I visited a specialist builder of handling robots that sells through dealers, who install and service them in foundries and machine shops. They need a large six-axis industrial arm on its own pedestal, to move castings between machines, two shifts a day. Volume is 600 a year.

- Reach is 2.55 m from the turning axis to the wrist centre. Payload is 225 kg, counting everything bolted to the tool flange, with its centre of mass up to 250 mm ahead of the flange and 100 mm off its axis. The arm must hold this at full reach for as long as a job asks.
- Speeds are at least 80°/s at base, shoulder and elbow, 100°/s at the first two wrist axes and 170°/s at the tool.
- The base may leave no dead sector. The forearm must be able to point straight back over the shoulder.
- Arm and pedestal together weigh at most 2.8 t, for a 3 t truck. The pedestal covers at most 1.4 m square of floor and carries the arm's foot at 380 mm, level with the neighbouring plinths.
- The tool flange follows ISO 9409-1-160. Present grippers need eight M10 threads at ±70 and ±105 mm across, ±52 mm up, and two 10 mm dowels 210 mm apart.
- No cable may hang outside from half a metre behind the wrist to the tool.
- Metal dust and coolant splashes must stay out of gears and electrics.
- The 400 V drive cabinet stands apart and plugs in at the rear.
- ISO 10218-1 applies: the arm holds when power fails, has hard stops at base, shoulder and elbow, and each axis can be freed by hand with the drives off.
- A dealer's fitter must change any motor on site with hand tools and a hoist, and find zero again.

The maker has machining, welding, sheet-metal, painting and electronics shops, and suppliers for castings, forgings, mouldings, gears, springs, heat treatment and bought drives.

---

**What the load asks of each axis**

The payload weighs 225 × 9.81 = 2.21 kN. Its centre can lie 500 mm ahead of the wrist centre if I put the flange at 250 mm, and 100 mm aside, so the lever is 0.51 m and the moment 1.13 kN·m. With 70 N·m allowed for the wrist's own parts, the bend and roll axes must each hold 1.20 kN·m without end. The tool axis holds 2.21 × 0.1 = 0.22 kN·m.

For the reach I put the shoulder 410 mm ahead of the turning axis. The lower arm is 1,075 mm long. The forearm is 1,056 mm with a 165 mm offset, which is 1,069 mm in a straight line. Together that is 2,554 mm with both level. The shoulder's range ends 85° from upright, which leaves 410 + 1,071 + 1,069 = 2,550 mm. Two nearly equal links also fold well.

The shoulder is the hard one. I estimate 13.7 kN·m there at full reach, arm included, with the payload at the flange. Its centre 250 mm further out adds 2.21 × 0.25 = 0.55, which makes about 14.3 kN·m.

**Keeping the shoulder's load off its motor**

A parallel-rod arm would keep the elbow motor low. But a parallelogram works only between its dead points, less than 180° in use, and the forearm has to go from below level in front to straight back. So the arm is serial, with motor and reducer at the elbow itself, and its range there is −180° to 60°.

A 36 N·m motor through a cycloidal reducer of 237 gives 36 × 237 × 0.85 = 7.25 kN·m without end. Without help the shoulder would need a 71 N·m motor. A counterweight half a metre behind the shoulder would have to weigh 8.7 / (9.81 × 0.5) = 1.77 t, which breaks the mass limit. A spring cylinder between the frame's cheeks does the same work at about 226 kg. Its eye sits 150 mm from the shoulder axis, so 58 kN gives 8.7 kN·m. Two nested springs of 35 and 25 mm wire have a combined rate of about 154 N/mm, so the pull falls by 23 kN over the 150 mm stroke, to 35 kN. I estimate that the drive is left with 6.9 kN·m at worst.

The springs work between about 410 and 690 MPa, many times a day. I therefore order 51CrV4, hot-coiled, hardened and tempered, shot-peened and preset, from a spring maker.

The elbow uses the same reducer and the same motor, but with a smaller brake. The payload asks 2.21 × 1.58 = 3.5 kN·m. Even with all 271 kg of tube, wrist and flange placed at the wrist centre, the sum is 6.3 kN·m. The arm housing's weight lies close to the elbow axis and adds little.

**A full turn, with cables through the middle**

The base axis has a hollow reducer of ratio 35, whose own bearings carry the arm. The same large motor stands beside it and drives the 136-tooth centre gear with 24 teeth, 198 to 1 in all. The harness rises through a steel tube of 90 mm bore in the centre.

A fixed stop would cost the width of pin and lug: (70 + 56) / 300 rad, or 24°. So the stop pin slides 66 mm each way in a slot, and the base turns ±180°. The stalled drive puts 11.5 / 0.3 = 38 kN on it.

**The forearm and its open centre**

With no outside cables near the wrist, the roll axis has to be hollow. A reducer of the size that suits this torque has a 30 mm opening, and the smooth cable liner is 58 mm outside. I use three spur stages beside the tube instead: 20 to 92, 17 to 85 and 17 to 80, together 108. A 14 N·m motor then gives 1.45 kN·m. The cables twist freely along the 980 mm liner, 300° each way.

Spur gears bring backlash. The countershafts run in eccentric cups, turned from outside to set the two slower meshes; the motor's mesh has no setting of its own. A loose steel block in two facing grooves lets the tube turn 302° each way before it meets a polyurethane buffer.

For the bend axis a motor lies across the wrist. Gears of 20, 36 and 100 teeth give 5 to 1 and a flat reducer gives 33, so 9.5 × 165 × 0.85 = 1.33 kN·m. The tool motor sits inside the tilting body with a reducer of 121 and gives 0.57 kN·m.

**Materials and making**

The links are hollow, curved and full of bosses. At 600 a year I sand-cast them in ductile iron round cores. Aluminium has about 0.4 of its stiffness and would need much heavier sections in the same room. The castings ask for 1.3° of draft, 4 mm on machined faces, and risers or chills at thick bosses. The lower arm's general wall is 13 mm. The covers over the gears, the wrist's cables and the boards are sand-cast aluminium.

Gears are 16MnCr5, hobbed and case-hardened, with ground seats and unground flanks. The shoulder shaft, roll shaft and trunnion are turned from 42CrMo4. The pedestal is welded S235: four 150 mm square tubes with 8 mm walls between a 20 mm floor plate and a 30 mm top plate. Eight M24 bolts on a 720 mm circle hold the foot. For an emergency stop I assume 50 kN·m, which is 35 kN on the worst bolt.

Motors, reducers, bearings, seals and buffers are bought. Every motor has a resolver and a brake that 24 V releases. Six guarded buttons free one axis each, and only together with a seventh, enabling button.

**Assembly, and what a fitter meets later**

The base, its reducer and the frame are joined first and bolted to the pedestal. The balancer is built under a press and pinned to the lower arm, and both go between the cheeks together. The press stays on until the shoulder has its bearings, its brake and its load. The forearm and wrist follow, with the harness plugs drawn through the liner before the wrist is bolted on.

Motors 1 to 4 come off with four screws each, pinion included. Motor 5 comes out with its plate after both wrist covers and the idler gear. Motor 6 needs the cable cover, tool disc and reducer off. Reamed seats on neighbouring links take a gauge that enters only at zero. With motor 2 or 3 off, its brake is gone too, so the arm must be propped, and at the shoulder also held down against the springs. A hoist can't hold down, so the shoulder needs a bolt-on steel strut that locks it both ways, with seats on the castings; its load has still to be worked out. At the elbow only weight acts, so a prop or a freely hanging forearm will do.

**Check against the brief**

- Reach: met, 2,550 mm.
- Payload held without end: to be tested. By calculation the motors are enough at elbow (6.3 of 7.25 kN·m), roll (1.20 of 1.45), bend (1.20 of 1.33) and tool (0.22 of 0.57). The shoulder, 6.9 of 7.25, rests on an estimate, to be redone with the weighed pieces; if it then passes 7.25, springs or motor must change. The reducers' lasting torque has still to be confirmed by their makers.
- Speeds: met, 100, 90, 90, 150, 120 and 190°/s. The shoulder motor then runs at 90 / 6 × 237 = 3,555 rpm of its 3,600.
- No dead sector, forearm straight back: met, ±180° and −180°.
- Mass: my budget was 2,240 kg, and the sum of the pieces is about 2,460 kg. That is over budget but inside 2.8 t; to be weighed.
- Pedestal: met, 1.27 m square and 380 mm high.
- Tool faces: met. An adapter carries the gripper pattern 190 mm ahead of the standard flange. It counts as payload, and the common centre of mass may lie only 60 mm beyond its face. The buyer must still say whether the present grippers keep to that with a casting; if not, the adapter must be shorter.
- Outside cables: to be tested. With the elbow bent about 56° down, the hoses' loop ends about 575 mm behind the wrist centre, but it changes shape as the elbow moves.
- Dust and splashes: missed. The mouth in the deck where the base's cables rise is open and must be closed round them. How a seal can grip both bundles where they bend toward their clamp, and leave them free to twist below, has to be worked out. The base's three weep holes would let dirt in from below, so each has a push-in plug with a sintered filter, which will need cleaning. The other seals are to be tested.
- 400 V and rear plugs: met.
- ISO 10218-1: stops and hand release are there. The stops must also halt the loaded arm from full speed; that impact isn't shown here and has to be calculated before conformity is tested. The other large motors' brake would hold 45 × 237 = 10.7 kN·m at the shoulder, enough with the springs, but not for the full 14.3 without them. Motor 2 therefore has a brake of 80 N·m. It holds 80 × 237 = 19.0 kN·m, which leaves a third for wear and for my estimate of the load. It takes 1.5 A instead of 0.8, so all six brakes draw 4.5 A of the 5 that the enabling button's contacts bear. Its maker has still to confirm that it fits into a motor of the same length.
- Motor change and zero on site: missed at the shoulder, where the strut's load, size and seats have to be worked out first. The rest is to be tested; motor 6 will be slow.
- Two-shift life of springs, twisting cables and lower arm: missed at the lower arm, whose ±122 MPa where the hose slot ends is over the 100 that I allow. Springs and cables are to be tested, and so is the changed arm, with strain gauges at that place.

Three weak spots stay open. Roll backlash of 0.15, 0.12 and 0.12 mm adds up to 5.6 arcmin at the tube, about 0.4 mm at the flange with the wrist bent square. Whether that is close enough to load the machines is a question to the buyer, not yet answered. Where the hose slot ends in the lower arm I estimate ±122 MPa against about 150 for the iron, even with the wall thickened to 38 mm. If it cracks, the load falls, so wall or slot must change until the stress is below 150 / 1.5 = 100 MPa, at some cost in weight or hose room. And the 4 mm² phase wires of the three large motors carry 21 A each in one bundle, which would run warm if all motors ran at their rating together. Their temperature has to be worked out, and thicker wires fitted if it is too high.

The model below still has this slot and the open cable mouth, and no shoulder strut. All three must be settled before it is released.

design.py (build123d, millimetres) builds the pieces and their assembly, and ends with product, the parts list, where each made piece names the folder of its shop programs. Its other words: bodies: what moves as one, the first standing still; joins: how the copies of a body hold; joints: a tree, each at 0 in the pose drawn; stops: copies that meet at the end of a range; loops: pins that close a linkage; couples: gears, screws, belts and cables; springs: their two ends; order: each copy with the way it comes from, and how far; show: about six seconds of the product at work; stands: false if it is held, hung or bolted down; mounted: what a wall, door or bench holds; slack: loose by nature, but captive; yearly: how many are made in a year; spec: the ratings, loads, sizes and flows of such a product; drives: what moves each axis; tools: tool points with their payload; harnesses: wires and cables with their ends, holds and runs, cut to length; tolerances: datums, sizes and fits that matter, by piece. Part 1 of 5:

FILE: design.py
"""Six-axis industrial arm of 2.55 m reach, on its pedestal. Millimetres and degrees."""

import math
from functools import cache
from typing import NamedTuple

from build123d import *


# A side such as "-Y" is the way that a face looks. A place on it is (x, y), (x, z) or (y, z), and a level is the third coordinate.
# An outline is a list of circles (u, v, r) that a line wraps anticlockwise; a negative r is a hollow.


class Facing(NamedTuple):
    """A face cut from top to level over an outline; band is how far the face reaches in from it."""
    side: str
    outline: list
    top: float
    level: float
    band: float


class Pocket(NamedTuple):
    """A recess with upright walls; band is how far its floor reaches in from them."""
    side: str
    outline: list
    top: float
    level: float
    band: float


class SideCut(NamedTuple):
    """What a side-and-face cutter takes from an upright wall between top and level; the outline is the cutter at the two ends of its way."""
    side: str
    outline: list
    top: float
    level: float


class Bore(NamedTuple):
    """A round seat, opened from a hole of diameter cored. A fit has a lead-in; stub is a journal left standing in it."""
    side: str
    at: tuple
    d: float
    top: float
    level: float
    cored: float = 0
    fit: bool = False
    stub: float = 0


class Holes(NamedTuple):
    """A pattern of holes; kind is drill, tap, ream or flat (a counterbore or spot face); sink is a countersink's diameter."""
    side: str
    at: list
    d: float
    top: float
    depth: float
    kind: str = "drill"
    pitch: float = 0
    sink: float = 0


class Turned(NamedTuple):
    """A piece that is round about Z: steps (diameter, z of its end) from z = start; reliefs (d, z, z) and threads (d, pitch, z, z)."""
    start: float
    outside: list
    inside: list = []
    chamfer: float = 1
    reliefs: list = []
    threads: list = []
    leads: tuple = (0, 0)  # length of a 20 degree lead-in for a lip seal, at the start and at the end


class Teeth(NamedTuple):
    module: float
    count: int
    start: float
    end: float
    thin: float = 0.04  # this gear's share of the backlash, in modules


class Damper(NamedTuple):
    """A polyurethane block on a steel back plate, held by two screws."""
    length: float
    width: float
    height: float
    back: float
    screw: int
    apart: float


def polar(r, angle, about=(0, 0)):
    return about[0] + r * math.cos(math.radians(angle)), about[1] + r * math.sin(math.radians(angle))


def ring(r, count, start=0.0, about=(0, 0)):
    return [polar(r, start + 360 * k / count, about) for k in range(count)]


def disc(at, r):
    return [(*at, r)]


def oblong(u0, u1, v0, v1, r):
    return [(u0 + r, v0 + r, r), (u1 - r, v0 + r, r), (u1 - r, v1 - r, r), (u0 + r, v1 - r, r)]


def square(at, size, r):
    return oblong(at[0] - size / 2, at[0] + size / 2, at[1] - size / 2, at[1] + size / 2, r)


def swung(outline, angle, about):
    """An outline turned about its origin and set there."""
    return [(*polar(v, angle + 90, polar(u, angle, about)), r) for u, v, r in outline]


def arc_slot(radius, half, middle, spread):
    return [(0, 0, radius + half), (*polar(radius, middle + spread), half), (0, 0, half - radius), (*polar(radius, middle - spread), half)]


def sector(inner, outer, middle, spread, r):
    """A part of a ring with flat, radial ends."""
    corner = lambda radius, s: (*polar(radius, middle + s * (spread - math.degrees(math.asin(r / radius)))), r)
    return [(0, 0, outer), corner(outer - r, 1), corner(inner + r, 1), (0, 0, -inner), corner(inner + r, -1), corner(outer - r, -1)]


def zero_seats(side, top, *places):
    """Two neighbouring links each have a reamed seat; the two pins of that axis's gauge go in only at zero."""
    return Holes(side, list(places), 8, top, 9, "ream")


def grown(outline, by):
    return [(u, v, r + by) for u, v, r in outline]


def tip(teeth):
    return teeth.module * (teeth.count + 2)


def centres(a, b):
    return a.module * (a.count + b.count) / 2


# ---------------------------------------------------------------- Axes and pose
PEDESTAL_H = 380
SHOULDER = (410, 780)  # axis 2, ahead of axis 1 and above the foot
LOWER_ARM = 1075
ELBOW_OFFSET = 165
UPPER_ARM = 1056
FLANGE = 250
POSE = {2: -60, 3: 56.5, 5: 90}  # from lower arm upright, upper arm level
RANGE = {1: (-180, 180), 2: (-65, 85), 3: (-180, 60), 4: (-300, 300), 5: (-120, 120), 6: (-360, 360)}
SPEED = {1: 100, 2: 90, 3: 90, 4: 150, 5: 120, 6: 190}
PAYLOAD = 225

O = (0, 0)
DRAFT = 1.3
STOCK = 4  # on cast faces that are machined
LEAD_IN = 0.8
SLIP = 0.04  # a spigot's clearance, on the diameter
TIGHT = 0.02  # interference of a bearing ring that is pressed; the other seats are H7
PITCH = {3: 0.5, 4: 0.7, 5: 0.8, 6: 1, 8: 1.25, 10: 1.5, 12: 1.75, 16: 2, 20: 2.5, 24: 3}
PLUG = (12, 1.5)  # oil plugs, DIN 908
GASKET, SQUEEZED = 3, 2  # closed-cell sponge under the covers of the electrics


# ---------------------------------------------------------------- Bought drives
class Motor(NamedTuple):
    frame: float
    spigot: float
    circle: float
    screw: int
    flange: float
    length: float
    socket: float  # bore in the shaft's end, for the pinion
    rated: float  # N m
    peak: float  # at the drive's current limit
    brake: float
    rpm: int  # up to which it gives the rated torque without end
    top_rpm: int
    amps: float  # at the rated torque
    kg: float


class Reducer(NamedTuple):
    carrier: float  # radii
    case: float
    flange: float
    circle: float
    screws: int
    screw: int
    near: float  # flange faces and far end, from the output face
    far: float
    length: float
    bore: float
    ratio: int


# At the axes' top speeds the motors make 3305, 3555, 3555, 2705, 3300 and 3830 rpm, against 370 V of back voltage at most.
LARGE = Motor(180, 114.3, 200, 12, 18, 360, 28, 36, 68, 45, 2000, 3600, 21, 33)  # axes 1 and 3
LARGE_2 = LARGE._replace(brake=80, kg=35)  # axis 2, whose brake also holds the arm without the springs
LONG = Motor(115, 95, 130, 8, 12, 290, 16, 14, 28, 20, 3000, 3300, 7.4, 13.5)  # axis 4
MEDIUM = Motor(115, 95, 130, 8, 12, 215, 16, 9.5, 24, 16, 3000, 3800, 6, 10)  # axis 5
SMALL = Motor(92, 80, 104, 6, 10, 185, 14, 5.5, 14, 9, 3000, 4100, 3.7, 5.5)  # axis 6
MOTOR_SIZES = dict(enumerate((LARGE, LARGE_2, LARGE, LONG, MEDIUM, SMALL), 1))
RV1 = Reducer(190, 215, 262, 240, 24, 16, 75, 115, 145, 126, 35)
RV2 = Reducer(165, 190, 225, 207, 24, 12, 55, 80, 110, 46, 237)  # axes 2 and 3
RV5 = Reducer(80, 100, 124, 112, 16, 8, 30, 46, 58, 30, 33)
RV6 = Reducer(58, 76, 100, 88, 12, 8, 30, 46, 64, 24, 121)
# Pressed to half their height, they take about 3, 1.3 and 0.2 kJ; a stalled drive puts 10, 19 and 6 MPa on them
DAMPER2, DAMPER3, DAMPER5 = Damper(100, 56, 60, 6, 8, 60), Damper(70, 40, 50, 6, 8, 40), Damper(100, 50, 13, 3, 6, 80)

# ---------------------------------------------------------------- Pedestal
FLOOR_PLATE, FLOOR_T = 1270, 20
TOP_PLATE, TOP_T, TOP_HOLE = 980, 30, 560
LEG, LEG_WALL, LEG_AT = 150, 8, 405
LEG_H = PEDESTAL_H - FLOOR_T - TOP_T
BEAM_W, BEAM_H, BEAM_WALL = 80, 120, 6
BEAM_L = 2 * LEG_AT - LEG
GUSSET, CLEAT, GUSSET_T = (68, 80, 22), (34, 80, 12), 20  # width, height, cut corner
ANCHORS = [(x, y) for x in (-585, -345, 0, 345, 585) for y in (-560, 560)] + [(x, y) for x in (-585, 585) for y in (-265, 265)]

# ---------------------------------------------------------------- Base: origin in the middle of the foot
BASE_TOP, NECK_UNDER, RIM_H, BOX_H, FOOT_SEAT = 215, 153, 100, 210, 88
FOOT = [(222, -294, 60), (0, 0, 425), (222, 294, 60), (-400, 324, 30), (-400, -324, 30)]
BOX = oblong(-720, -385, -357, 357, 30)
BOX_REAR, BOX_LEAN = -634, 15  # the rear wall's foot, and how far it leans out
BROW, BROW_H = oblong(-720, -634, -352, 352, 8), 228  # the ridge behind the lid
KEYHOLE = [(0, 0, 220), (-250, 128, -50), (-355, 53, 25), (-355, -53, 25), (-250, -128, -50)]
FOOT_PADS = [[(*polar(364, a - 15), 36), (*polar(364, a + 15), 36)] for a in (45, 135, 225, 315)]
FOOT_BOLTS = Holes("+Z", [polar(360, a + b) for a in (45, 135, 225, 315) for b in (-12.5, 12.5)], 28, FOOT_SEAT, FOOT_SEAT + 0.6, "flat")
SLEEVES = Holes("-Z", [FOOT_BOLTS.at[0], FOOT_BOLTS.at[4]], 36, 0, 16, "ream")
BASE_SCREWS = Holes("+Z", ring(148, 18, 10), 17.5, BASE_TOP - 5, 78)
GUIDE_SCREWS = Holes("-Z", ring(60, 4, 45), 6, 190, 13, "tap")
BOTTOM_SCREWS = Holes("-Z", [polar(230, a) for a in range(-135, 136, 45)] + [(-330, -88), (-330, 88)], 6, 7, 13, "tap")
LID, LID_T = oblong(-620, -420, -318, 318, 8), 3
LID_SCREWS = Holes("+Z", [(x, y) for x in (-611, -429) for y in range(-300, 301, 120)] + [(-520, -309), (-520, 309)], 6, BOX_H, 11, "tap")
# The stop pin bears the stalled drive, 38 kN. In a crash it bends, at 115 kN, before the frame's lug yields, and is replaced
STOP_R, STOP_D, STOP_SLEEVE, STOP_LUG = 300, 45, 70, 56
STOP_TRAVEL = (STOP_LUG + STOP_SLEEVE) / 2 + 3
STOP_FOOT, STOP_SLOT, STOP_TOP, RETAINER_T = 84, BASE_TOP - 20.3, 315, 20
RETAINER_SCREWS = Holes("+Z", [(-STOP_R + x, y) for x in (-58, 58) for y in (-88, 0, 88)], 12, BASE_TOP, 23, "tap")
DRAIN, BOTTOM_WEEP = (0, -92), (120, 0)
PANEL, PANEL_T, PANEL_UP, PANEL_PAD = oblong(-250, 250, -75, 75, 6), 4, 112, 3  # connector plate; its middle up the rear wall, and its pad's height
PANEL_SCREWS = Holes("+Z", [(u, v) for u in (-238, -80, 80, 238) for v in (-64, 64)], 6, 0, 10, "tap")
# Lid and connector plate are screwed down metal on metal. Each gasket lies in a milled rebate inside the screws, which squeezes it by a third
PANEL_SEAL, GASKET_W = (229, 55), 12
LID_REBATE, PANEL_REBATE = oblong(-602, -438, -300, 300, 22), oblong(*(s * half for half in PANEL_SEAL for s in (-1, 1)), 22)
LID_WINDOW, PANEL_WINDOW = oblong(-590, -450, -288, 250, 10), grown(PANEL_REBATE, -GASKET_W)
SIDE_CUTTER = 62.5  # its radius
PANEL_CUTS = {name: SideCut("+Y", [(s * half, SIDE_CUTTER - deep, SIDE_CUTTER) for s in (-1, 1)], high, -high) for name, (half, high), deep in (("plate face", (254, 80), 0), ("gasket rebate", PANEL_SEAL, SQUEEZED))}
EARTH_STUD = Holes("+Z", [(-520, 268)], 6, BOX_H - 9, 13, "tap")  # on a bare ledge under the lid
BASE_CUTS = {
    "underside": Facing("-Z", FOOT[:3] + [(-612, 327, 30), (-612, -327, 30)], -STOCK, 0, 357),
    "bottom plate recess": Pocket("-Z", grown(KEYHOLE, 20), 0, 7, 24),
    "screw seats": Holes("-Z", BASE_SCREWS.at, 28, 128, NECK_UNDER - 128, "flat"),
    "guide seat": Bore("-Z", O, 146, 185, GUIDE_SCREWS.top, 90),
    "guide screws": GUIDE_SCREWS, "bottom plate screws": BOTTOM_SCREWS,
    "guide O-ring": Bore("-Z", O, 105.6, GUIDE_SCREWS.top, GUIDE_SCREWS.top + 1.6, 90),
    "sleeve hole": SLEEVES._replace(at=SLEEVES.at[:1]),
    "sleeve slot": Pocket("-Z", [(*polar(s * 2, 32.5, SLEEVES.at[1]), SLEEVES.d / 2 + 0.03) for s in (-1, 1)], 0, SLEEVES.depth, 18),
    "reducer face": Facing("+Z", disc(O, 212), BASE_TOP + STOCK, BASE_TOP, 170),
    "stop pad": Facing("+Z", oblong(-STOP_R - 76, -STOP_R + 76, -123, 123, 24), BASE_TOP + STOCK, BASE_TOP, 76),
    "carrier seat": Bore("+Z", O, 2 * RV1.carrier, BASE_TOP, BASE_SCREWS.top, 90, True),
    "guide bore": Bore("+Z", O, 101, BASE_SCREWS.top, 188, 90), "way to the drain plug": Holes("+Z", [DRAIN], 24, BASE_SCREWS.top, 26),
    "stop pin slot": Pocket("+Z", [(-STOP_R, s * STOP_TRAVEL, STOP_FOOT / 2 + 0.2) for s in (-1, 1)], BASE_TOP, STOP_SLOT, STOP_FOOT / 2),
    **{f"bolt pad {k}": Pocket("+Z", pad, 108, FOOT_SEAT, 36) for k, pad in enumerate(FOOT_PADS, 1)},
    "foot bolts": FOOT_BOLTS, "carrier screws": BASE_SCREWS, "rear cover screws": LID_SCREWS, "retainer screws": RETAINER_SCREWS,
    "lid face": Facing("+Z", oblong(-622, -418, -320, 320, 24), BOX_H + STOCK, BOX_H, 74), "lid rebate": Pocket("+Z", LID_REBATE, BOX_H, BOX_H - SQUEEZED, 54),
    "earth ledge": Pocket("+Z", oblong(-538, -502, 235, 285, 11), BOX_H - SQUEEZED, EARTH_STUD.top, 18), "earth stud": EARTH_STUD,
    "weep holes": Holes("-Z", [(-606, -300), (-606, 300)], 8, 0, 16),
    "zero seat": zero_seats("-Y", -353, (0, 70)),
}

# ---------------------------------------------------------------- Frame: same origin
SKIRT_R, SKIRT_TOP, DECK = 275, 445, 452
DECK_PLUGS = [(78, 170), (108, 156)]
SKIRT_Z = BASE_SCREWS.top + RV1.far
CHEEK_R, CHEEK_L = (-272, -325), (72, 118)  # inner and outer faces
CHEEK_END, RING_FACE, BOSS_FACE = -440, 122, -335
PIVOT_SEAT = oblong(CHEEK_END - 24, CHEEK_END, 545, 775, 11)
CHEEK_REAR = [(-285, 470, -60), (-195, 460, 30)]
RIGHT_CHEEK = [(240, 690, 260), (425, 628, 86), (*SHOULDER, 102), (-130, 2022, -1250), (-429, 738, 22), (-429, 582, 22), *CHEEK_REAR]
LEFT_CHEEK = [(200, 630, 200), (675, 692, 62), (*SHOULDER, 255), (50, 878, -110), (-424, 738, 22), (-424, 582, 22), *CHEEK_REAR]
PINION1, WHEEL1 = Teeth(3, 24, 0, 34), Teeth(3, 136, 160, 190)
MOTOR1_ANGLE = 100
MOTOR1 = polar(centres(PINION1, WHEEL1), MOTOR1_ANGLE)
PIVOT, BALANCER_Y, EYE = (-490, 640), -100, (-148, -23)  # the eye is on the lower arm
ACCESS = (SHOULDER[0] + EYE[0], SHOULDER[1] + EYE[1])
DAMPER2_AT, LUG_HALF, ABUTMENT = (41, 252), 25, 50  # a lug on the lower arm has a damper on each flank, and the left cheek two abutments
BOX_AT, BOARD_BOX_FACE, BOARD_FLOOR = (-306, 658), 190, 122
BOX_RIM, BOX_MOUTH, BOX_HOLES = oblong(-122, 122, -92, 92, 26), oblong(-99, 99, -72, 72, 14), [(u, v) for u in (-90, 90) for v in (-80, 80)]
BOARD_BOX, NOTCH_X, NOTCH_FLOOR = swung(BOX_RIM, 0, BOX_AT), (-350, -262), 164
FRAME_SCREWS = Holes("-Z", ring(RV1.circle, RV1.screws), 16, SKIRT_Z, 29, "tap")
MOTOR1_SCREWS = Holes("+Z", ring(LARGE.circle / 2, 4, 45, MOTOR1), 12, DECK, 26, "tap")
RING_SCREWS = Holes("+Y", ring(RV2.circle, RV2.screws, 0, SHOULDER), 12, RING_FACE, 24, "tap")
CAP_SCREWS = Holes("-Y", ring(56, 4, 45, SHOULDER), 6, BOSS_FACE, 14, "tap")
PIVOT_SCREWS = Holes("-X", [(BALANCER_Y + y, PIVOT[1] + z) for y in (-195, 195) for z in (-58, 58)], 16, CHEEK_END, 30, "tap")
BOX_SCREWS = Holes("+Y", [(BOX_AT[0] + u, BOX_AT[1] + v) for u, v in BOX_HOLES], 6, BOARD_BOX_FACE, 13, "tap")
COLLAR_SCREWS = Holes("+Z", ring(61, 4, 45), 5, DECK, 8, "tap")
SMB_AT, BRAKE_BOARD_AT = (BOX_AT[0], 683), (BOX_AT[0], 615)
SMB_SIZE, BRAKE_BOARD_SIZE = (170, 76), (170, 46)
CELL_AT, CELL_HOLDER_HOLES = (-20, 26), [(-2.75, -6), (-49.25, 6)]  # an AA cell's plus pin, and its holder's rivets from there
BRAKE_OHMS = {1: 30, 2: 16, 3: 30, 4: 48, 5: 48, 6: 60}
SMB_HOLES, BRAKE_BOARD_HOLES = ([(u, s * (size[1] / 2 - 5)) for u in (-80, 0, 80) for s in (-1, 1)] for size in (SMB_SIZE, BRAKE_BOARD_SIZE))
BOARD_POSTS = Holes("+Y", [(at[0] + u, at[1] + v) for at, holes in ((SMB_AT, SMB_HOLES), (BRAKE_BOARD_AT, BRAKE_BOARD_HOLES)) for u, v in holes], 3, BOARD_FLOOR, 8, "tap")
LIFT_PADS, LIFT_LUGS = [(-122, 622), (122, 622)], [(-132, 414), (132, 414)]
FRAME_CUTS = {
    "reducer face": Facing("-Z", disc(O, 256), SKIRT_Z - STOCK, SKIRT_Z, 48),
    "case seat": Bore("-Z", O, 2 * RV1.case, SKIRT_Z, 358, 414, True),
    "centre boss": Facing("-Z", disc(O, 88), 403, 406, 45),
    "centre bearing": Bore("-Z", O, 140, 406, 422.6, 94, True),  # H7: the bearing comes pressed on the centre gear, and its outer ring slides in
    "centre seal": Bore("-Z", O, 125, 422.6, 438, 94, True),
    "cable way": Bore("-Z", O, 104, 438, DECK + 1, 94),
    "case screws": FRAME_SCREWS,
    "motor 1 face": Facing("+Z", square(MOTOR1, 184, 26), DECK + STOCK + 4, DECK, 92),
    "motor 1 seat": Bore("+Z", MOTOR1, LARGE.spigot, DECK, 408, 0, True),
    "motor 1 screws": MOTOR1_SCREWS,
    "oil plug seats": Holes("+Z", DECK_PLUGS, 22, SKIRT_TOP + 1, 3, "flat"),
    "oil plugs": Holes("+Z", DECK_PLUGS, PLUG[0], SKIRT_TOP - 2, 19, "tap", PLUG[1]),
    "ring face": Facing("+Y", disc(SHOULDER, 234), RING_FACE + STOCK, RING_FACE, 52),
    "ring seat": Bore("+Y", SHOULDER, 2 * RV2.case, RING_FACE, CHEEK_L[0] - 2, 366, True),
    "ring screws": RING_SCREWS,
    "board box rim": Facing("+Y", BOARD_BOX, BOARD_BOX_FACE + STOCK, BOARD_BOX_FACE, 26),
    "board box floor": Pocket("+Y", oblong(-400, -212, 589, 727, 11), BOARD_FLOOR + 16, BOARD_FLOOR, 69),
    "cable notch": Pocket("+Y", oblong(*NOTCH_X, 552, 602, 11), BOARD_BOX_FACE, NOTCH_FLOOR, 25),
    "board box screws": BOX_SCREWS, "board posts": BOARD_POSTS,
    "bearing boss": Facing("-Y", disc(SHOULDER, 72), BOSS_FACE - 6, BOSS_FACE, 72),
    "support bearing": Bore("-Y", SHOULDER, 90, BOSS_FACE, -299, 0, True),  # its outer ring floats, as the reducer locates the arm
    "cap screws": CAP_SCREWS,
    "shaft way": Bore("-Y", SHOULDER, 78, -299, CHEEK_R[0] + 2),
    "access hole": Bore("-Y", ACCESS, 88, BOSS_FACE - 1, CHEEK_R[0] + 2),
    "sling hole": Bore("-Y", (-240, 712), 54, CHEEK_R[1] - 1, CHEEK_R[0] + 2),
    "fork lift holes": Holes("-Y", LIFT_PADS, 16, -331, 22, "tap"),
    "fork lift lugs": Holes("-Y", LIFT_LUGS, 24, -331, 36, "tap"),
    "accessory holes": Holes("-Y", [(34, 616), (62, 616), (-62, 742), (10, 742)], 10, CHEEK_R[1], 14, "tap"),
    "right cheek end": Pocket("-Y", PIVOT_SEAT, CHEEK_R[1], CHEEK_R[0] + 2, 12),
    "left cheek end": Pocket("+Y", PIVOT_SEAT, CHEEK_L[1], CHEEK_L[0] - 2, 12),
    "pivot screws": PIVOT_SCREWS, "collar screws": COLLAR_SCREWS,
    "zero seat 1": zero_seats("-Y", -318, (0, 358)), "zero seat 2": zero_seats("+Y", CHEEK_L[1], LEFT_CHEEK[1][:2]),
}

# ---------------------------------------------------------------- Board cover: z from its joint face
HOOD, HOOD_H, HOOD_RIM = oblong(-108, 108, -69, 69, 22), 58, 10
HOOD_REBATE = grown(BOX_RIM, -6)  # the cover seats on a lip round its gasket, which it squeezes by a third
BUTTONS = Holes("+Z", [(30 * (2.5 - k), 0) for k in range(6)] + [(0, -34)], 16, HOOD_H - 2, 10, "tap", 1)  # one for each axis, and the enabling button
BOARD_COVER_CUTS = {
    "joint face": Facing("-Z", BOX_RIM, -STOCK, 0, 34), "gasket rebate": Pocket("-Z", HOOD_REBATE, 0, SQUEEZED, 28),
    "screws": Holes("-Z", BOX_HOLES, 6.6, 0, HOOD_RIM + 4),
    "screw seats": Holes("+Z", BOX_HOLES, 14, HOOD_RIM + 3, 3, "flat"),
    "button seats": Holes("+Z", BUTTONS.at, 24, HOOD_H + 1, 3, "flat"), "buttons": BUTTONS,
}

# ---------------------------------------------------------------- Lower arm: origin on axis 2, z toward axis 3
ELBOW = (0, LOWER_ARM)
ARM_PARTING, ARM_FACE, ARM_WALL = -228, -340, 13
HUB_FACE = RING_FACE - RV2.near
HEAD_INNER, HEAD_OUTER = -215, -250
# z; back and front edge; back and front edge of the flat outer face; outer and inner face; floor of the hollow
ARM_ROWS = [(-60, -140, 168, -100, 120, -258, 8, -5), (40, -160, 217, -115, 160, -258, 8, -5), (140, -140, 251, -95, 175, -260, 4, -9),
            (220, -106, 265, -62, 160, -288, -10, -24), (300, -82, 269, -36, 150, -332, -42, -56), (390, -90, 263, -45, 148, -340, -84, -98),
            (490, -128, 252, -88, 141, -340, -124, -138), (590, -165, 242, -122, 136, -340, -152, -168), (690, -194, 236, -152, 135, -340, -180, -202),
            (790, -215, 236, -178, 138, -340, -209, -234), (890, -232, 236, -198, 150, -340, -213, -240), (1000, -242, 218, -210, 165, -340, -213, -240)]
HEAD = [(*ELBOW, 180), (-188, 990, 48), (-170, 890, 40), (170, 890, 40), (176, 975, 44)]
PANEL_RECESS = oblong(-12, 116, 286, 424, 34)
ARM_PADS, UPPER_PADS, HUB_PAD = [(-54, 498), (96, 498)], [(-54, 800), (96, 800)], (65, 100)
HOSE_SLOT = [(0, -40, 20), (-200, -140, 20), (-200, -220, 20), (240, -220, 20), (240, 46, 20)]
HOSE_SLOT_Y, HOSE_SLOT_R = (17, -51), 18  # its two sides, and the radius in the outer one's corners
SLOT_PAD, SLOT_PAD_Y = oblong(130, 290, -60, 150, 34), (20, -30)  # thickens the inner wall from the hub to the front flank, where the slot ends
CABLE_WINDOW = oblong(-75, 120, 450, 600, 30)
FOOT_SCREWS = Holes("+Y", [polar(138, a + b) for a in (30, 150, 270) for b in (-30, -18, -6, 6, 18, 30)], 16, HUB_FACE, 28, "tap")
HEAD_ROWS = ((148, (-30, -20, -10, 0, 10, 20, 30)), (122, (-12, 0, 12)), (96, (0,)))
HEAD_SCREWS = Holes("+Y", [polar(r, a + b, ELBOW) for a in (30, 150, 270) for r, row in HEAD_ROWS for b in row], 13.5, HEAD_INNER, 38)
EYE_BOSS, EYE_BOSS_Y, EYE_WELL = 50, (-182, -14), 42  # radius and ends of the boss that bears the balancer's pin, and radius of the well that leads to its head
EYE_SCREW = Holes("-Y", [EYE], 16, -40, 30, "tap")
LUG2_Z = (DAMPER2_AT[1] - DAMPER2.length / 2, DAMPER2_AT[1] + DAMPER2.length / 2)
DAMPER2_SCREWS = Holes("+X", [(DAMPER2_AT[0], DAMPER2_AT[1] + s * DAMPER2.apart / 2) for s in (-1, 1)], DAMPER2.screw, LUG_HALF, 2 * LUG_HALF + 3, "tap")
# Two lugs under the head carry the dampers that the arm housing's lug meets one degree past each end of axis 3
DAMPER3_AT, STOP3_ANGLE, LUG3_T, LUG3_TOP = (263, -175), 30, 40, -155
LUG3_R, LUG3_FACE = (DAMPER3_AT[0] - DAMPER3.length / 2, DAMPER3_AT[0] + DAMPER3.length / 2), LUG_HALF + DAMPER3.height
LUGS3 = {s: STOP3_ANGLE - end + s for end, s in zip(RANGE[3], (1, -1))}
DAMPER3_SCREWS = [(Pos(0, 0, LOWER_ARM) * Rot(0, -angle, 0), Holes("-Z" if s > 0 else "+Z", [(DAMPER3_AT[0] + k * DAMPER3.apart / 2, DAMPER3_AT[1]) for k in (-1, 1)], DAMPER3.screw, s * LUG3_FACE, 17, "tap"))
                  for s, angle in LUGS3.items()]


def by_lug3(s, beyond, start, end, corner):
    """An oblong along an elbow lug, from start to end behind its face."""
    return swung(oblong(LUG3_R[0] - beyond, LUG3_R[1] + beyond, *sorted((s * (LUG3_FACE + start), s * (LUG3_FACE + end))), corner), LUGS3[s], ELBOW)


LOWER_ARM_CUTS = {
    "hub face": Facing("+Y", disc(O, 176), HUB_FACE + 3 + STOCK, HUB_FACE + 3, 76),
    "carrier 2 seat": Bore("+Y", O, 2 * RV2.carrier, HUB_FACE + 3, HUB_FACE, 204, True),
    "carrier 2 screws": FOOT_SCREWS,
    **{f"lug 2 {name}": Pocket("+Y", oblong(x, x + 24, LUG2_Z[0] - 11, LUG2_Z[1] + 11, 11), 69, 12, 12) for name, x in (("front", LUG_HALF), ("back", -LUG_HALF - 24))},
    "shaft boss": Facing("-Y", disc(O, 56), -270, -266, 56),
    "shaft seat": Bore("-Y", O, 60, -266, -186, 46, True),
    "pin head": Bore("-Y", EYE, 60, -268, -170),
    "pin seat": Bore("-Y", EYE, 50, -170, EYE_SCREW.top, 0, True),
    "pad holes": Holes("-Y", ARM_PADS, 12, ARM_FACE - 5, 24, "tap"),
    "head face": Facing("+Y", disc(ELBOW, 176), HEAD_INNER + 3 + STOCK, HEAD_INNER + 3, 176),
    "carrier 3 seat": Bore("+Y", ELBOW, 2 * RV2.carrier, HEAD_INNER + 3, HEAD_INNER, 0, True),
    "carrier 3 screws": HEAD_SCREWS,
    **{f"lug 3 {name}": Pocket("+Y", by_lug3(s, 11, -24, 0, 11), LUG3_TOP + 1, -197, 12) for name, s in (("back", 1), ("front", -1))},
    "damper screws": DAMPER2_SCREWS, "securing screw": EYE_SCREW,
    "zero seat 2": zero_seats("+Y", 68, (0, 284)), "zero seat 3": zero_seats("+Y", LUG3_TOP, swung([(DAMPER3_AT[0], -LUG3_FACE - 26, 0)], LUGS3[-1], ELBOW)[0][:2]),
    "head counterbores": Holes("-Y", HEAD_SCREWS.at, 20, HEAD_OUTER - 50, 60, "flat"),
    "accessory holes": Holes("-Y", UPPER_PADS, 12, ARM_FACE - 2, 22, "tap"), "hub pad hole": Holes("-Y", [HUB_PAD], 16, -267, 23, "tap"),
    "clamp holes": Holes("-Y", [(-48, 850), (48, 850)], 8, ARM_FACE, 20, "tap"),
}

# ---------------------------------------------------------------- Arm housing: origin on axis 4 above axis 3, x forward
AXIS3 = (0, -ELBOW_OFFSET)
DRUM_FACE, MOTOR3_FACE = HEAD_INNER + RV2.far, 92
CASE_SPLIT, CASE_FLOOR, CASE_FRONT, HOUSING_FRONT, TOP_PAD = -245, -199, -160, 268, 128
REAR_BEARING, FRONT_BEARING, SHIM = -165, 208, 2
# The roll gears; their z is the arm's x
WHEEL4, PINION4A = Teeth(3, 80, -242, -204, 0.025), Teeth(3, 17, -244, -202, 0.025)
WHEEL4A, PINION4B = Teeth(2, 85, -267, -247, 0.03), Teeth(2, 17, -268, -246, 0.03)
WHEEL4B, PINION4 = Teeth(1.5, 92, -222, -206), Teeth(1.5, 20, -223, -205)
SHAFT_A_ANGLE, SHAFT_B_ANGLE, MOTOR4_ANGLE = -10, -15, 100
# The flanks stay as hardened, so the meshes have 0.15, 0.12 and 0.12 of backlash, of which the quench's run-out takes 0.07 at most: 5.6 arcmin at the tube
# Each countershaft runs in two eccentric cups. Their stems are turned alike from outside until the mesh has that backlash, and locked by nuts.
ECCENTRIC, CUP_D, CUP_L, CUP_SEAT = 0.5, 62, 24, 16
SHAFT_A = polar(centres(WHEEL4, PINION4A), SHAFT_A_ANGLE)
SHAFT_B = polar(centres(WHEEL4A, PINION4B), SHAFT_B_ANGLE, SHAFT_A)
CUPS = [polar(ECCENTRIC, SHAFT_A_ANGLE + 90, SHAFT_A), polar(ECCENTRIC, SHAFT_B_ANGLE + 90, SHAFT_B)]
# The stop of axis 4 is a block in a groove of the housing, with a tongue in a groove of the roll wheel; it runs so many degrees each way in them
ROLL_STOP_R, ROLL_STOP_HALF, ROLL_STOP_FLOOR, ROLL_STOP_RUN = 97, 11, -173, (138, 164)
BLOCK_ARC, TONGUE_ARC, TONGUE_DEEP, STOP_PLAY = 12, 4, 10, 0.4
GROOVE_IN, GROOVE_OUT = ROLL_STOP_R - ROLL_STOP_HALF, ROLL_STOP_R + ROLL_STOP_HALF
# From either side it meets a steel shoe, and squeezes the polyurethane block that is bonded between the two against the other, which stands at the pocket's end
# The stalled drive puts 19 MPa on the block. It takes 0.26 kJ before it fills its pocket; wrist, load and rotor bring 0.23 kJ at full speed.
ROLL_DAMPER, ROLL_DAMPER_AT = (62, 36, 40), 104.5  # length, radial width, depth; its middle above the axis
BUFFER_ARC, BUFFER_OUT, BUFFER_TOP, BUFFER_CORNER = 180 - ROLL_STOP_RUN[0] - BLOCK_ARC, 129, CASE_FLOOR + 2, 10
BUFFER_FLOOR, BUFFER_POCKET = BUFFER_TOP + ROLL_DAMPER[2] + STOP_PLAY, sector(GROOVE_IN, BUFFER_OUT, 90, BUFFER_ARC, BUFFER_CORNER)
KEEPER_R, KEEPER_ARC, KEEPER_T = 118, 38, 2
KEEPER_SCREWS = Holes("-X", [polar(KEEPER_R, 90 + s * KEEPER_ARC) for s in (-1, 1)], 6, BUFFER_TOP, 12, "tap")
MOTOR4 = polar(centres(WHEEL4B, PINION4), MOTOR4_ANGLE, SHAFT_B)
GEAR_CASE = [(0, 0, 150), (243, -43, 100), (235, 34, 100)]
CASE_SCREWS = Holes("-X", [polar(140, a) for a in (90, 135, 180, 225, 270)] + [(125, -137), (250, -133), (326, -78), (322, 58), (240, 124), (120, 132)], 8, CASE_SPLIT, 17, "tap")
CASE_DOWELS = Holes("-X", [polar(140, 157), (329, -8)], 8, CASE_SPLIT, 12, "ream")
DRUM_SCREWS = Holes("-Y", ring(RV2.circle, RV2.screws, 0, AXIS3), 12, DRUM_FACE, 24, "tap")
MOTOR3_SCREWS = Holes("+Y", ring(LARGE.circle / 2, 4, 45, AXIS3), 12, MOTOR3_FACE, 21, "tap")
MOTOR4_SCREWS = Holes("+X", ring(MEDIUM.circle / 2, 4, 45, MOTOR4), 8, CASE_FRONT, 17, "tap")
BRACKET_SCREWS = Holes("+Z", [(x, y) for x in (140, 200) for y in (-24, 24)], 10, TOP_PAD, 17, "tap")
HOUSING_ZERO = polar(192, -75, AXIS3)  # 23 degrees aside of the lower arm's seat: the two part by 0.29 for a tenth of a degree
LOAD_PADS, SIDE_BOSS = (-92, -42, 8), (-120, 70)


def cup_seats(side, top, floor):
    """For each cup its bore, the recess for its O-ring and the hole for its stem."""
    return {**{f"cup {name}": Bore(side, at, CUP_D, top, floor, 0, True) for name, at in zip("AB", CUPS)},
            "cup O-rings": Holes(side, CUPS, 21.5, floor, 1.6, "flat"), "cup stems": Holes(side, CUPS, 13, floor, 14)}


HOUSING_CUTS = {
    "gear case rim": Facing("-X", GEAR_CASE, CASE_SPLIT - STOCK, CASE_SPLIT, 30),
    "rear bearing": Bore("-X", O, 150 - TIGHT, REAR_BEARING - 1, REAR_BEARING + 25, 134, True),
    **cup_seats("-X", CASE_FLOOR, CASE_FLOOR + CUP_L),
    "roll stop groove": Pocket("-X", arc_slot(ROLL_STOP_R, ROLL_STOP_HALF, -90, 188 - BUFFER_ARC), CASE_FLOOR, ROLL_STOP_FLOOR, ROLL_STOP_HALF),
    "roll buffer pocket": Pocket("-X", BUFFER_POCKET, CASE_FLOOR - 2, BUFFER_FLOOR, (BUFFER_OUT - GROOVE_IN) / 2),
    "roll keeper seat": Pocket("-X", arc_slot(KEEPER_R, 10.5, 90, KEEPER_ARC), CASE_FLOOR - 2, BUFFER_TOP, 10.5), "keeper screws": KEEPER_SCREWS,
    "roll motor seat": Bore("-X", MOTOR4, MEDIUM.spigot, CASE_FLOOR, CASE_FRONT + STOCK + 1, 0, True),
    "cover screws": CASE_SCREWS, "cover dowels": CASE_DOWELS,
    "front face": Facing("+X", disc(O, 126), HOUSING_FRONT + 13, HOUSING_FRONT, 40),
    "front seal": Bore("+X", O, 200, HOUSING_FRONT, 252, 172, True),
    "front bearing": Bore("+X", O, 190 - TIGHT, 252, FRONT_BEARING, 172, True),
    "motor 4 face": Facing("+X", square(MOTOR4, 124, 24), CASE_FRONT + STOCK, CASE_FRONT, 62),
    "motor 4 screws": MOTOR4_SCREWS,
    "drum face": Facing("-Y", disc(AXIS3, 220), DRUM_FACE - 16, DRUM_FACE, 44),
    "case seat": Bore("-Y", AXIS3, 2 * RV2.case, DRUM_FACE, -102, 350, True),
    "case screws": DRUM_SCREWS,
    "motor 3 face": Facing("+Y", square(AXIS3, 176, 26), MOTOR3_FACE + 16, MOTOR3_FACE, 88),
    "motor 3 seat": Bore("+Y", AXIS3, LARGE.spigot, MOTOR3_FACE, 58, 0, True),
    "motor 3 screws": MOTOR3_SCREWS,
    "oil plug seats": Holes("+Y", [polar(175, a, AXIS3) for a in (-90, -20)], 22, 34, 5, "flat"),
    "oil plugs": Holes("+Y", [polar(175, a, AXIS3) for a in (-90, -20)], PLUG[0], 29, 20, "tap", PLUG[1]),
    "top pad": Facing("+Z", oblong(98, 257, -49, 49, 24), TOP_PAD + STOCK, TOP_PAD, 49),
    "bracket screws": BRACKET_SCREWS,
    "load holes": Holes("+Z", [(x, 0) for x in LOAD_PADS], 12, 114, 16, "tap"), "side boss": Holes("-Y", [SIDE_BOSS], 16, -94, 20, "tap"),
    "zero seat 3": zero_seats("+Y", 40, HOUSING_ZERO), "zero seat 4": zero_seats("+Y", 125, (180, 0)),
}
END_FLOAT = 0.4  # of the two countershafts
CUP_BACK, CUP_BOSS = -294 - END_FLOAT, -305
COVER_BULGE = [(*SHAFT_A, 104), (*SHAFT_B, 53)]
GEAR_COVER_CUTS = {
    "joint face": Facing("+X", GEAR_CASE, CASE_SPLIT + STOCK, CASE_SPLIT, 30),
    "rear seal": Bore("+X", O, 100, -250, -260, 0, True), "shaft way": Bore("+X", O, 84, -260, -272),
    **cup_seats("+X", -271, CUP_BACK),
    "screws": Holes("+X", CASE_SCREWS.at, 9, CASE_SPLIT, 26), "dowels": Holes("+X", CASE_DOWELS.at, 8, CASE_SPLIT, 10, "ream"),
    "counterbores": Holes("-X", CASE_SCREWS.at, 22, -297, 40, "flat"),
    "oil plug seats": Holes("-X", [(-30, 100), (-30, -100)], 22, -270, 5, "flat"),
    "oil plugs": Holes("-X", [(-30, 100), (-30, -100)], PLUG[0], -265, 15, "tap", PLUG[1]),
}

# ---------------------------------------------------------------- Arm tube: z along axis 4, from the housing's origin
TUBE_R, TUBE_END, TUBE_FLANGE, TUBE_FLANGE_R = 85, 700, 625, 108
WRIST_SCREWS = [polar(96, a) for a in range(0, 360, 30) if a % 180 != 90]
TUBE_JOURNAL = [(69, 200), (70 + TIGHT / 2, 201), (70 + TIGHT / 2, FRONT_BEARING + 32), (TUBE_R - 3.6, FRONT_BEARING + 32), (TUBE_R, 250), (TUBE_R, 283)]  # with a lead-in for the seal
TUBE_NOSE = [(TUBE_FLANGE_R, TUBE_END - 1), (TUBE_FLANGE_R - 1, TUBE_END), (75 - SLIP / 2, TUBE_END), (75 - SLIP / 2, TUBE_END + 5), (74, TUBE_END + 6)]
TUBE_BORE = [(52, 199), (50, 201), (50, 320)]
TUBE_WINDOW, HOLDER_AT, TUBE_PAD = [(0, 360, 19), (0, 410, 19)], 510, 98

# ---------------------------------------------------------------- Wrist fork: origin at the wrist centre
WRIST_REAR = TUBE_END - UPPER_ARM
DIAPHRAGM_T, DIAPHRAGM_SEAT = 4, WRIST_REAR + 9.4  # the tube's nose squeezes a rubber disc that keeps dirt out of the wrist
FORK_GAP, FORK_FACE, TILT_FACE = 104, 150, 100
GEAR_FLOOR = -TILT_FACE - RV5.near
WEDGE = 133  # the fork's crotch, behind the wrist centre
WHEEL5, IDLER5, PINION5 = Teeth(2.5, 100, 163, 181), Teeth(2.5, 36, 162, 182), Teeth(2.5, 20, 161, 183)  # their z is -y
IDLER = (-centres(WHEEL5, IDLER5), 0)
MOTOR5 = (IDLER[0] - centres(IDLER5, PINION5), 0)
WRIST_TAIL = [(-258, 25, 95), (-258, -25, 95)]
GEAR_CHEEK = [(0, 0, 195), (-180, 165, -45), *WRIST_TAIL, (-180, -165, -45)]
CABLE_CHEEK, CABLE_COVER_TOP = [(0, 0, 120), *WRIST_TAIL], 200
GEAR_COVER_SCREWS = Holes("-Y", [polar(185, a) for a in range(-120, 121, 30)] + [(x, s * z) for x, z in ((-184, 110), (-255, 110), (-318, 85)) for s in (-1, 1)], 8, -FORK_FACE, 16, "tap")
CABLE_COVER_SCREWS = Holes("+Y", [(110, 0), (-343, 0)] + [(x, s * z) for x, z in (polar(110, 60), (-65, 110), (-185, 110), (-300, 99)) for s in (-1, 1)], 8, FORK_FACE, 16, "tap")
CABLE_REBATE = grown(CABLE_CHEEK, -2.5)  # the cover seats on a lip round its gasket, which it squeezes by a third
WRIST_RIB, WRIST_BRACKET = (-224, 137), (60, 6, 90)  # a rib on top, and the angle on its end that a tool's hose is tied to: leg, wall, length
BRACKET_HEEL, BRACKET_FOOT, BRACKET_PITCH = -184, 45, 18  # its foot stays 4 clear of the tool adapter's swing
WRIST_RIB_TOP = Pos(WRIST_RIB[0], 0, WRIST_RIB[1]) * Rot(DRAFT, 0, 0)
WRIST_RIB_SCREWS = Holes("+Z", ring(BRACKET_PITCH, 2, 0, (0, BRACKET_HEEL + BRACKET_FOOT)), 8, 0, 17, "tap")
WRIST_BRACKET_CUTS = {name: Holes(side, ring(BRACKET_PITCH, 2, 90, (out, WRIST_BRACKET[2] / 2)), d, 0, WRIST_BRACKET[1] + 1) for name, side, out, d in (("screws", "-Y", BRACKET_FOOT, 9), ("eyes", "-X", 46, 13))}
RV5_SCREWS = Holes("-Y", ring(RV5.circle, RV5.screws), 8, GEAR_FLOOR, 17, "tap")
PLATE5_SCREWS = Holes("-Y", ring(86, 6, 30, MOTOR5), 8, GEAR_FLOOR, 16, "tap")
FORK_CUTS = {
    "gear cheek": Facing("-Y", GEAR_CHEEK, -FORK_FACE - STOCK, -FORK_FACE, 26),
    "reducer face": Bore("-Y", O, 254, -FORK_FACE, GEAR_FLOOR, 186),
    "reducer seat": Bore("-Y", O, 2 * RV5.case, GEAR_FLOOR, -FORK_GAP + 2, 186, True),
    "motor plate face": Bore("-Y", MOTOR5, 194, -FORK_FACE, GEAR_FLOOR, 140),
    "motor plate seat": Bore("-Y", MOTOR5, 156, GEAR_FLOOR, -98, 140, True),
    "gear cover screws": GEAR_COVER_SCREWS, "reducer screws": RV5_SCREWS, "motor plate screws": PLATE5_SCREWS,
    "cable cheek": Facing("+Y", CABLE_CHEEK, FORK_FACE + STOCK, FORK_FACE, 26),
    "bearing face": Bore("+Y", O, 124, 126, 123),
    "bearing seat": Bore("+Y", O, 100, 123, FORK_GAP - 2, 0, True),  # its outer ring floats, as the reducer locates the tilt body
    "cable cover screws": CABLE_COVER_SCREWS,
    "tube face": Facing("-X", disc(O, 112), WRIST_REAR - STOCK, WRIST_REAR, 66),
    "tube spigot": Bore("-X", O, 150, WRIST_REAR, DIAPHRAGM_SEAT, 96, True),
    "tube screws": Holes("-X", [(v, -u) for u, v in WRIST_SCREWS], 12, WRIST_REAR, 19, "tap"),
    "tube dowel": Holes("-X", [(-92, 0)], 10, WRIST_REAR, 12, "ream"),
    "zero seat": zero_seats("+Z", 121, (0, 114)),
}
CROTCH = [Rot(a, 0, 0) * Rot(0, RANGE[5][1], 0) for a in (0, 180)]  # its flanks lie along the tilt body at the ends of axis 5
DAMPER5_AT = (166, 0)
DAMPER5_SCREWS = Holes("+Z", ring(DAMPER5.apart / 2, 2, 90, DAMPER5_AT), DAMPER5.screw, -WEDGE * math.cos(math.radians(30)), 12, "tap")
WRIST_PLUGS = [(-255, 0), (-180, 72)]
WRIST_COVER_CUTS = {
    "joint face": Facing("+Y", GEAR_CHEEK, -FORK_FACE + STOCK, -FORK_FACE, 30),
    "screws": Holes("+Y", GEAR_COVER_SCREWS.at, 9, -FORK_FACE, 22),
    "counterbores": Holes("-Y", GEAR_COVER_SCREWS.at, 24, -200, 42, "flat"),
    "oil plug seats": Holes("-Y", WRIST_PLUGS, 20, -202, 4, "flat"),
    "oil plugs": Holes("-Y", WRIST_PLUGS, PLUG[0], -198, 12, "tap", PLUG[1]),
}
CABLE_COVER_CUTS = {
    "joint face": Facing("-Y", CABLE_CHEEK, FORK_FACE - STOCK, FORK_FACE, 26), "gasket rebate": Pocket("-Y", CABLE_REBATE, FORK_FACE, FORK_FACE + SQUEEZED, 24),
    "screws": Holes("-Y", CABLE_COVER_SCREWS.at, 9, FORK_FACE, 22),
    "counterbores": Holes("+Y", CABLE_COVER_SCREWS.at, 22, CABLE_COVER_TOP, CABLE_COVER_TOP - FORK_FACE - 8, "flat"),
}

# ---------------------------------------------------------------- Tilt body: origin at the wrist centre, x toward the flange
DISC_BACK, NOSE_FACE = 222, 140
TILT_SCREWS = Holes("-Y", [polar(62, a + b) for a in (30, 150, 270) for b in (-30, -10, 10, 30)], 10, -TILT_FACE, 18, "tap")
NOSE_SCREWS = Holes("+X", ring(RV6.circle, RV6.screws), 8, NOSE_FACE, 17, "tap")
TILT_CUTS = {
    "reducer face": Facing("-Y", disc(O, 88), -TILT_FACE - STOCK, -TILT_FACE, 88),
    "carrier pilot": Bore("-Y", O, 60, -TILT_FACE, -TILT_FACE + 6, 0, True), "carrier screws": TILT_SCREWS,
    "trunnion face": Facing("+Y", disc(O, 88), TILT_FACE + STOCK, TILT_FACE, 88),
    "trunnion seat": Bore("+Y", O, 66, TILT_FACE, 70, 50, True),
    "nose face": Facing("+X", disc(O, 100), NOSE_FACE + STOCK, NOSE_FACE, 36),
    "nose seat": Bore("+X", O, 146, NOSE_FACE, NOSE_FACE - 6, 132, True), "nose screws": NOSE_SCREWS,
    "zero seat": zero_seats("+Z", 87, (0, 86)),
}

# ---------------------------------------------------------------- Balancer: origin at its pivot, z toward the eye
SHELL_R, SHELL_BORE, SHELL_REAR, SHELL_FRONT, SHELL_FLAT = 165, 153, -70, 570, 170
STUB_D, STUB_END = 50, 216
SHELL_SCREWS = Holes("-Z", [polar(171, a + b) for a in (0, 180) for b in (-54, -18, 18, 54)], 12, SHELL_REAR, 24, "tap")
GLAND_SCREWS = Holes("+Z", ring(68, 6, 30), 10, SHELL_FRONT, 18, "tap")
LIFT_EYE_AT = 295
SHELL_CUTS = {
    "rear face": Facing("-Z", disc(O, 190), SHELL_REAR - STOCK, SHELL_REAR, 42), "cover screws": SHELL_SCREWS,
    "front face": Facing("+Z", disc(O, 90), SHELL_FRONT + STOCK, SHELL_FRONT, 48),
    "guide seat": Bore("+Z", O, 100, SHELL_FRONT, 524, 88, True), "guide screws": GLAND_SCREWS,
    **{f"{name} stub end": Facing(side, disc(O, 32), s * (STUB_END + STOCK), s * STUB_END, 32) for name, side, s in (("left", "+Y", 1), ("right", "-Y", -1))},
    **{f"{name} stub": Bore(side, O, 110, s * STUB_END, s * (SHELL_FLAT + 1.5), 0, True, STUB_D - 0.14) for name, side, s in (("left", "+Y", 1), ("right", "-Y", -1))},
    "eye bolt seat": Holes("-X", [(0, LIFT_EYE_AT)], 50, -196, 6, "flat"), "eye bolt": Holes("-X", [(0, LIFT_EYE_AT)], 12, -190, 24, "tap"),
}
END_COVER_CUTS = {
    "joint face": Facing("+Z", disc(O, 190), SHELL_REAR + STOCK, SHELL_REAR, 80),
    "screws": Holes("+Z", SHELL_SCREWS.at, 13.5, SHELL_REAR, 22),
    "screw seats": Holes("-Z", SHELL_SCREWS.at, 22, SHELL_REAR - 20, 5, "flat"),
}

# ---------------------------------------------------------------- Shoulder motor flange: z from the reducer's flange
MOTOR2_FACE = 62

MOTOR2_SCREWS = Holes("+Z", ring(LARGE.circle / 2, 4, 45), 12, MOTOR2_FACE, 20, "tap")
MOTOR_FLANGE_CUTS = {
    "joint face": Facing("-Z", disc(O, 226), -STOCK, 0, 46),
    "case seat": Bore("-Z", O, 2 * RV2.case, 0, 31, 356, True),
    "case screws": Holes("-Z", ring(RV2.circle, RV2.screws), 13.5, 0, 24),
    "motor face": Facing("+Z", disc(O, 128), MOTOR2_FACE + STOCK, MOTOR2_FACE, 80),
    "motor seat": Bore("+Z", O, LARGE.spigot, MOTOR2_FACE, 31, 100, True), "motor screws": MOTOR2_SCREWS,
    "screw seats": Holes("+Z", ring(RV2.circle, RV2.screws), 20, 48, 33, "flat"),
    "oil plug seats": Holes("+Z", ring(160, 2, 90), 22, 50, 4, "flat"),
    "oil plugs": Holes("+Z", ring(160, 2, 90), PLUG[0], 46, 18, "tap", PLUG[1]),
}

# ---------------------------------------------------------------- Turned pieces
GUIDE_SLEEVE = Turned(-8, [(36 - SLIP, 15)], [(26, 15)])
TOP_PLATE_CUTS = {"sleeve seats": Holes("+Z", SLEEVES.at, 36, TOP_T, 8, "ream"), "foot bolts": Holes("+Z", FOOT_BOLTS.at, 24, TOP_T, TOP_T + 6, "tap")}
STOP_PIN = [(STOP_FOOT / 2 - 1, STOP_SLOT), (STOP_FOOT / 2, STOP_SLOT + 1), (STOP_FOOT / 2, BASE_TOP - 1.3), (STOP_FOOT / 2 - 1, BASE_TOP - 0.3), (STOP_D / 2 + 3, BASE_TOP - 0.3),
            (STOP_D / 2, BASE_TOP + 5), (STOP_D / 2, STOP_TOP - 3), (STOP_D / 2 - 1.5, STOP_TOP)]
CABLE_GUIDE = Turned(180, [(138, GUIDE_SCREWS.top), (100, 446)], leads=(0, 8))
GUIDE_BORE = [(52, 180), (48.5, 181), (46, 183.5), (45, 187), (45, 445), (46, 446)]  # bell-mouthed where the cables come in
# The collar turns with the deck's clamps, so the cables don't sweep over the guide's lip; it also keeps what runs over the deck out of the base
GUIDE_COLLAR = Turned(430, [(88.6, 447.5), (103.4, DECK), (138, DECK + 5)], chamfer=0.5)
COLLAR_BORE = [(42.5, 430), (41, 434), (41, 447), (42.5, 451), (46, 455), (52, DECK + 5)]
COLLAR_CUTS = {"screws": Holes("+Z", COLLAR_SCREWS.at, 5.5, DECK + 5, 6)}
CABLE_GUIDE_CUTS = {"screws": Holes("-Z", GUIDE_SCREWS.at, 6.6, 180, 11)}
SHAFT_OUT = 12  # a motor's shaft stands this far out of its flange
PINION1_Z = 368
PINION1_BLANK = Turned(0, [(tip(PINION1), PINION1.end), (40, DECK - SHAFT_OUT - PINION1_Z), (LARGE.socket + 0.05, 110)], chamfer=0.5)
SHOULDER_SHAFT = Turned(202, [(60.08, 266), (66, 295), (58, 300), (50 + TIGHT, 323), (50, 337)], reliefs=[(47.6, 321, 325)], threads=[(50, 1.5, 325, 337)])
BEARING_CAP = Turned(324, [(89.8, -BOSS_FACE), (136, 343)], [(78, 343)], 1.5)
BEARING_CAP_CUTS = {"screws": Holes("+Z", ring(56, 4, 45), 6.6, 343, 9)}

SPRING_SEAT, ROD_D, ROD_L, EYE_NECK, EYE_R, EYE_W = 542, 60, 666, 130, 60, 44
EYE_BLANK = Turned(-EYE_NECK - 45, [(36, -EYE_NECK), (58, -40)], reliefs=[(31.6, -EYE_NECK - 6, -EYE_NECK)], threads=[(36, 3, -EYE_NECK - 45, -EYE_NECK - 6)], chamfer=2)
EYE_CUTS = {
    "left flat": Facing("+Y", disc(O, 60), EYE_R, EYE_W / 2, 60), "bearing seat": Bore("+Y", O, 90 - TIGHT, EYE_W / 2, -11.5, 0, True), "pin way": Bore("+Y", O, 82, -11.5, -EYE_W / 2 - 1),
    "right flat": Facing("-Y", disc(O, 60), -EYE_R, -EYE_W / 2, 60),
}
PISTON = Turned(-20, [(296, 6), (210, 16), (142, 26)], [(13, 0), (ROD_D + 0.1, 26)])  # z = 0 at the rod's end
PISTON_CUTS = {"screws": Holes("-Z", ring(17, 4, 45), 13.5, -20, 21)}
ROD_CUTS = {"piston screws": Holes("-Z", ring(17, 4, 45), 12, 0, 28, "tap"), "eye": Holes("+Z", [O], 36, ROD_L, 50, "tap", 3)}
ROD_GUIDE = Turned(400, [(98, 536), (100 - SLIP, SHELL_FRONT), (160, 586)], [(70, 450), (64, 536), (70, 586)])
ROD_GUIDE_CUTS = {"screws": Holes("+Z", GLAND_SCREWS.at, 11, 586, 17)}
EYE_PIN = Turned(42, [(50 + TIGHT, 170), (56, 198)], [(17, 198)])
EYE_PIN_CUTS = {"puller thread": Holes("+Z", [O], 20, 198, 30, "tap")}
# Each spacer's rim rides in its side of the eye, which keeps it on the axis until the pin is in. They are faced to suit the cast slot
EYE_SPACERS = [Turned(0, [(60, 3), (bore - 0.8, 23.3)], [(50.3, 23.3)], 0.8) for bore in (82, 90)]
# Wire, outside, coils, free length, seat on the piston. They pull 35 to 58 kN, and leave axis 2 at most 6.9 kN m of the 7.25 that it gives without end.
# With the coils' curvature counted they work between 410 and 690 MPa. They are hot-coiled from 51CrV4 in opposite hands, shot-peened and preset
SPRINGS = {"Outer spring": (35, 290, 9, 805, 6), "Inner spring": (25, 200, 13, 772, 16)}
SPRING_WIRE = "51CrV4 to EN 10089, hardened and tempered to 1450 MPa"
PIVOT_W, PIVOT_INNER = 44, 173
PIVOT_OUTLINE = [(0, 0, 45), (8, -55, -8), (27, -68, 9), (48, -71, 6), (48, 71, 6), (27, 68, 9), (8, 55, -8)]
PIVOT_HOLES = [(s * 58, PIVOT_W / 2) for s in (-1, 1)]
PIVOT_CUTS = {
    "outer face": Facing("+Z", oblong(-46, 56, -78, 78, 24), PIVOT_W + 3, PIVOT_W, 51), "bush seat": Bore("+Z", O, 60, PIVOT_W, -3.5, 0, True),
    "inner face": Facing("-Z", oblong(-46, 56, -78, 78, 24), -3, 0, 51),
    "foot": Facing("+X", oblong(-84, 84, -6, 50, 24), 54, CHEEK_END - PIVOT[0], 28), "screws": Holes("+X", PIVOT_HOLES, 17.5, 50, 34),
    "screw seats": Holes("-X", PIVOT_HOLES, 26, 0, 24, "flat"),
}

# The roll wheel is shrunk on, which holds 5.7 kN m, and the nut clamps it to its shoulder; the key only sets its stop groove to the tube.
ROLL_SHAFT = Turned(-263, [(80, -243), (95, -225), (100.09, REAR_BEARING - SHIM), (110 + TIGHT, 200), (100.1, 318)], [(60, 318)], reliefs=[(92, -229, -225)], threads=[(95, 2, -243, -229)], leads=(6, 0))
KEY, KEYWAY = [(0, -207, 14), (0, -185, 14)], (28, 56.4)
ROLL_SHAFT_CUTS = {"keyway": Pocket("+X", grown(KEY, -0.025), 50.5, 40, 14)}  # 28 P9
WHEEL4_BLANK = Turned(WHEEL4.start, [(tip(WHEEL4), WHEEL4.end), (140, -170), (122, REAR_BEARING - SHIM)], [(150, -226), (100, REAR_BEARING - SHIM)], 0.5)
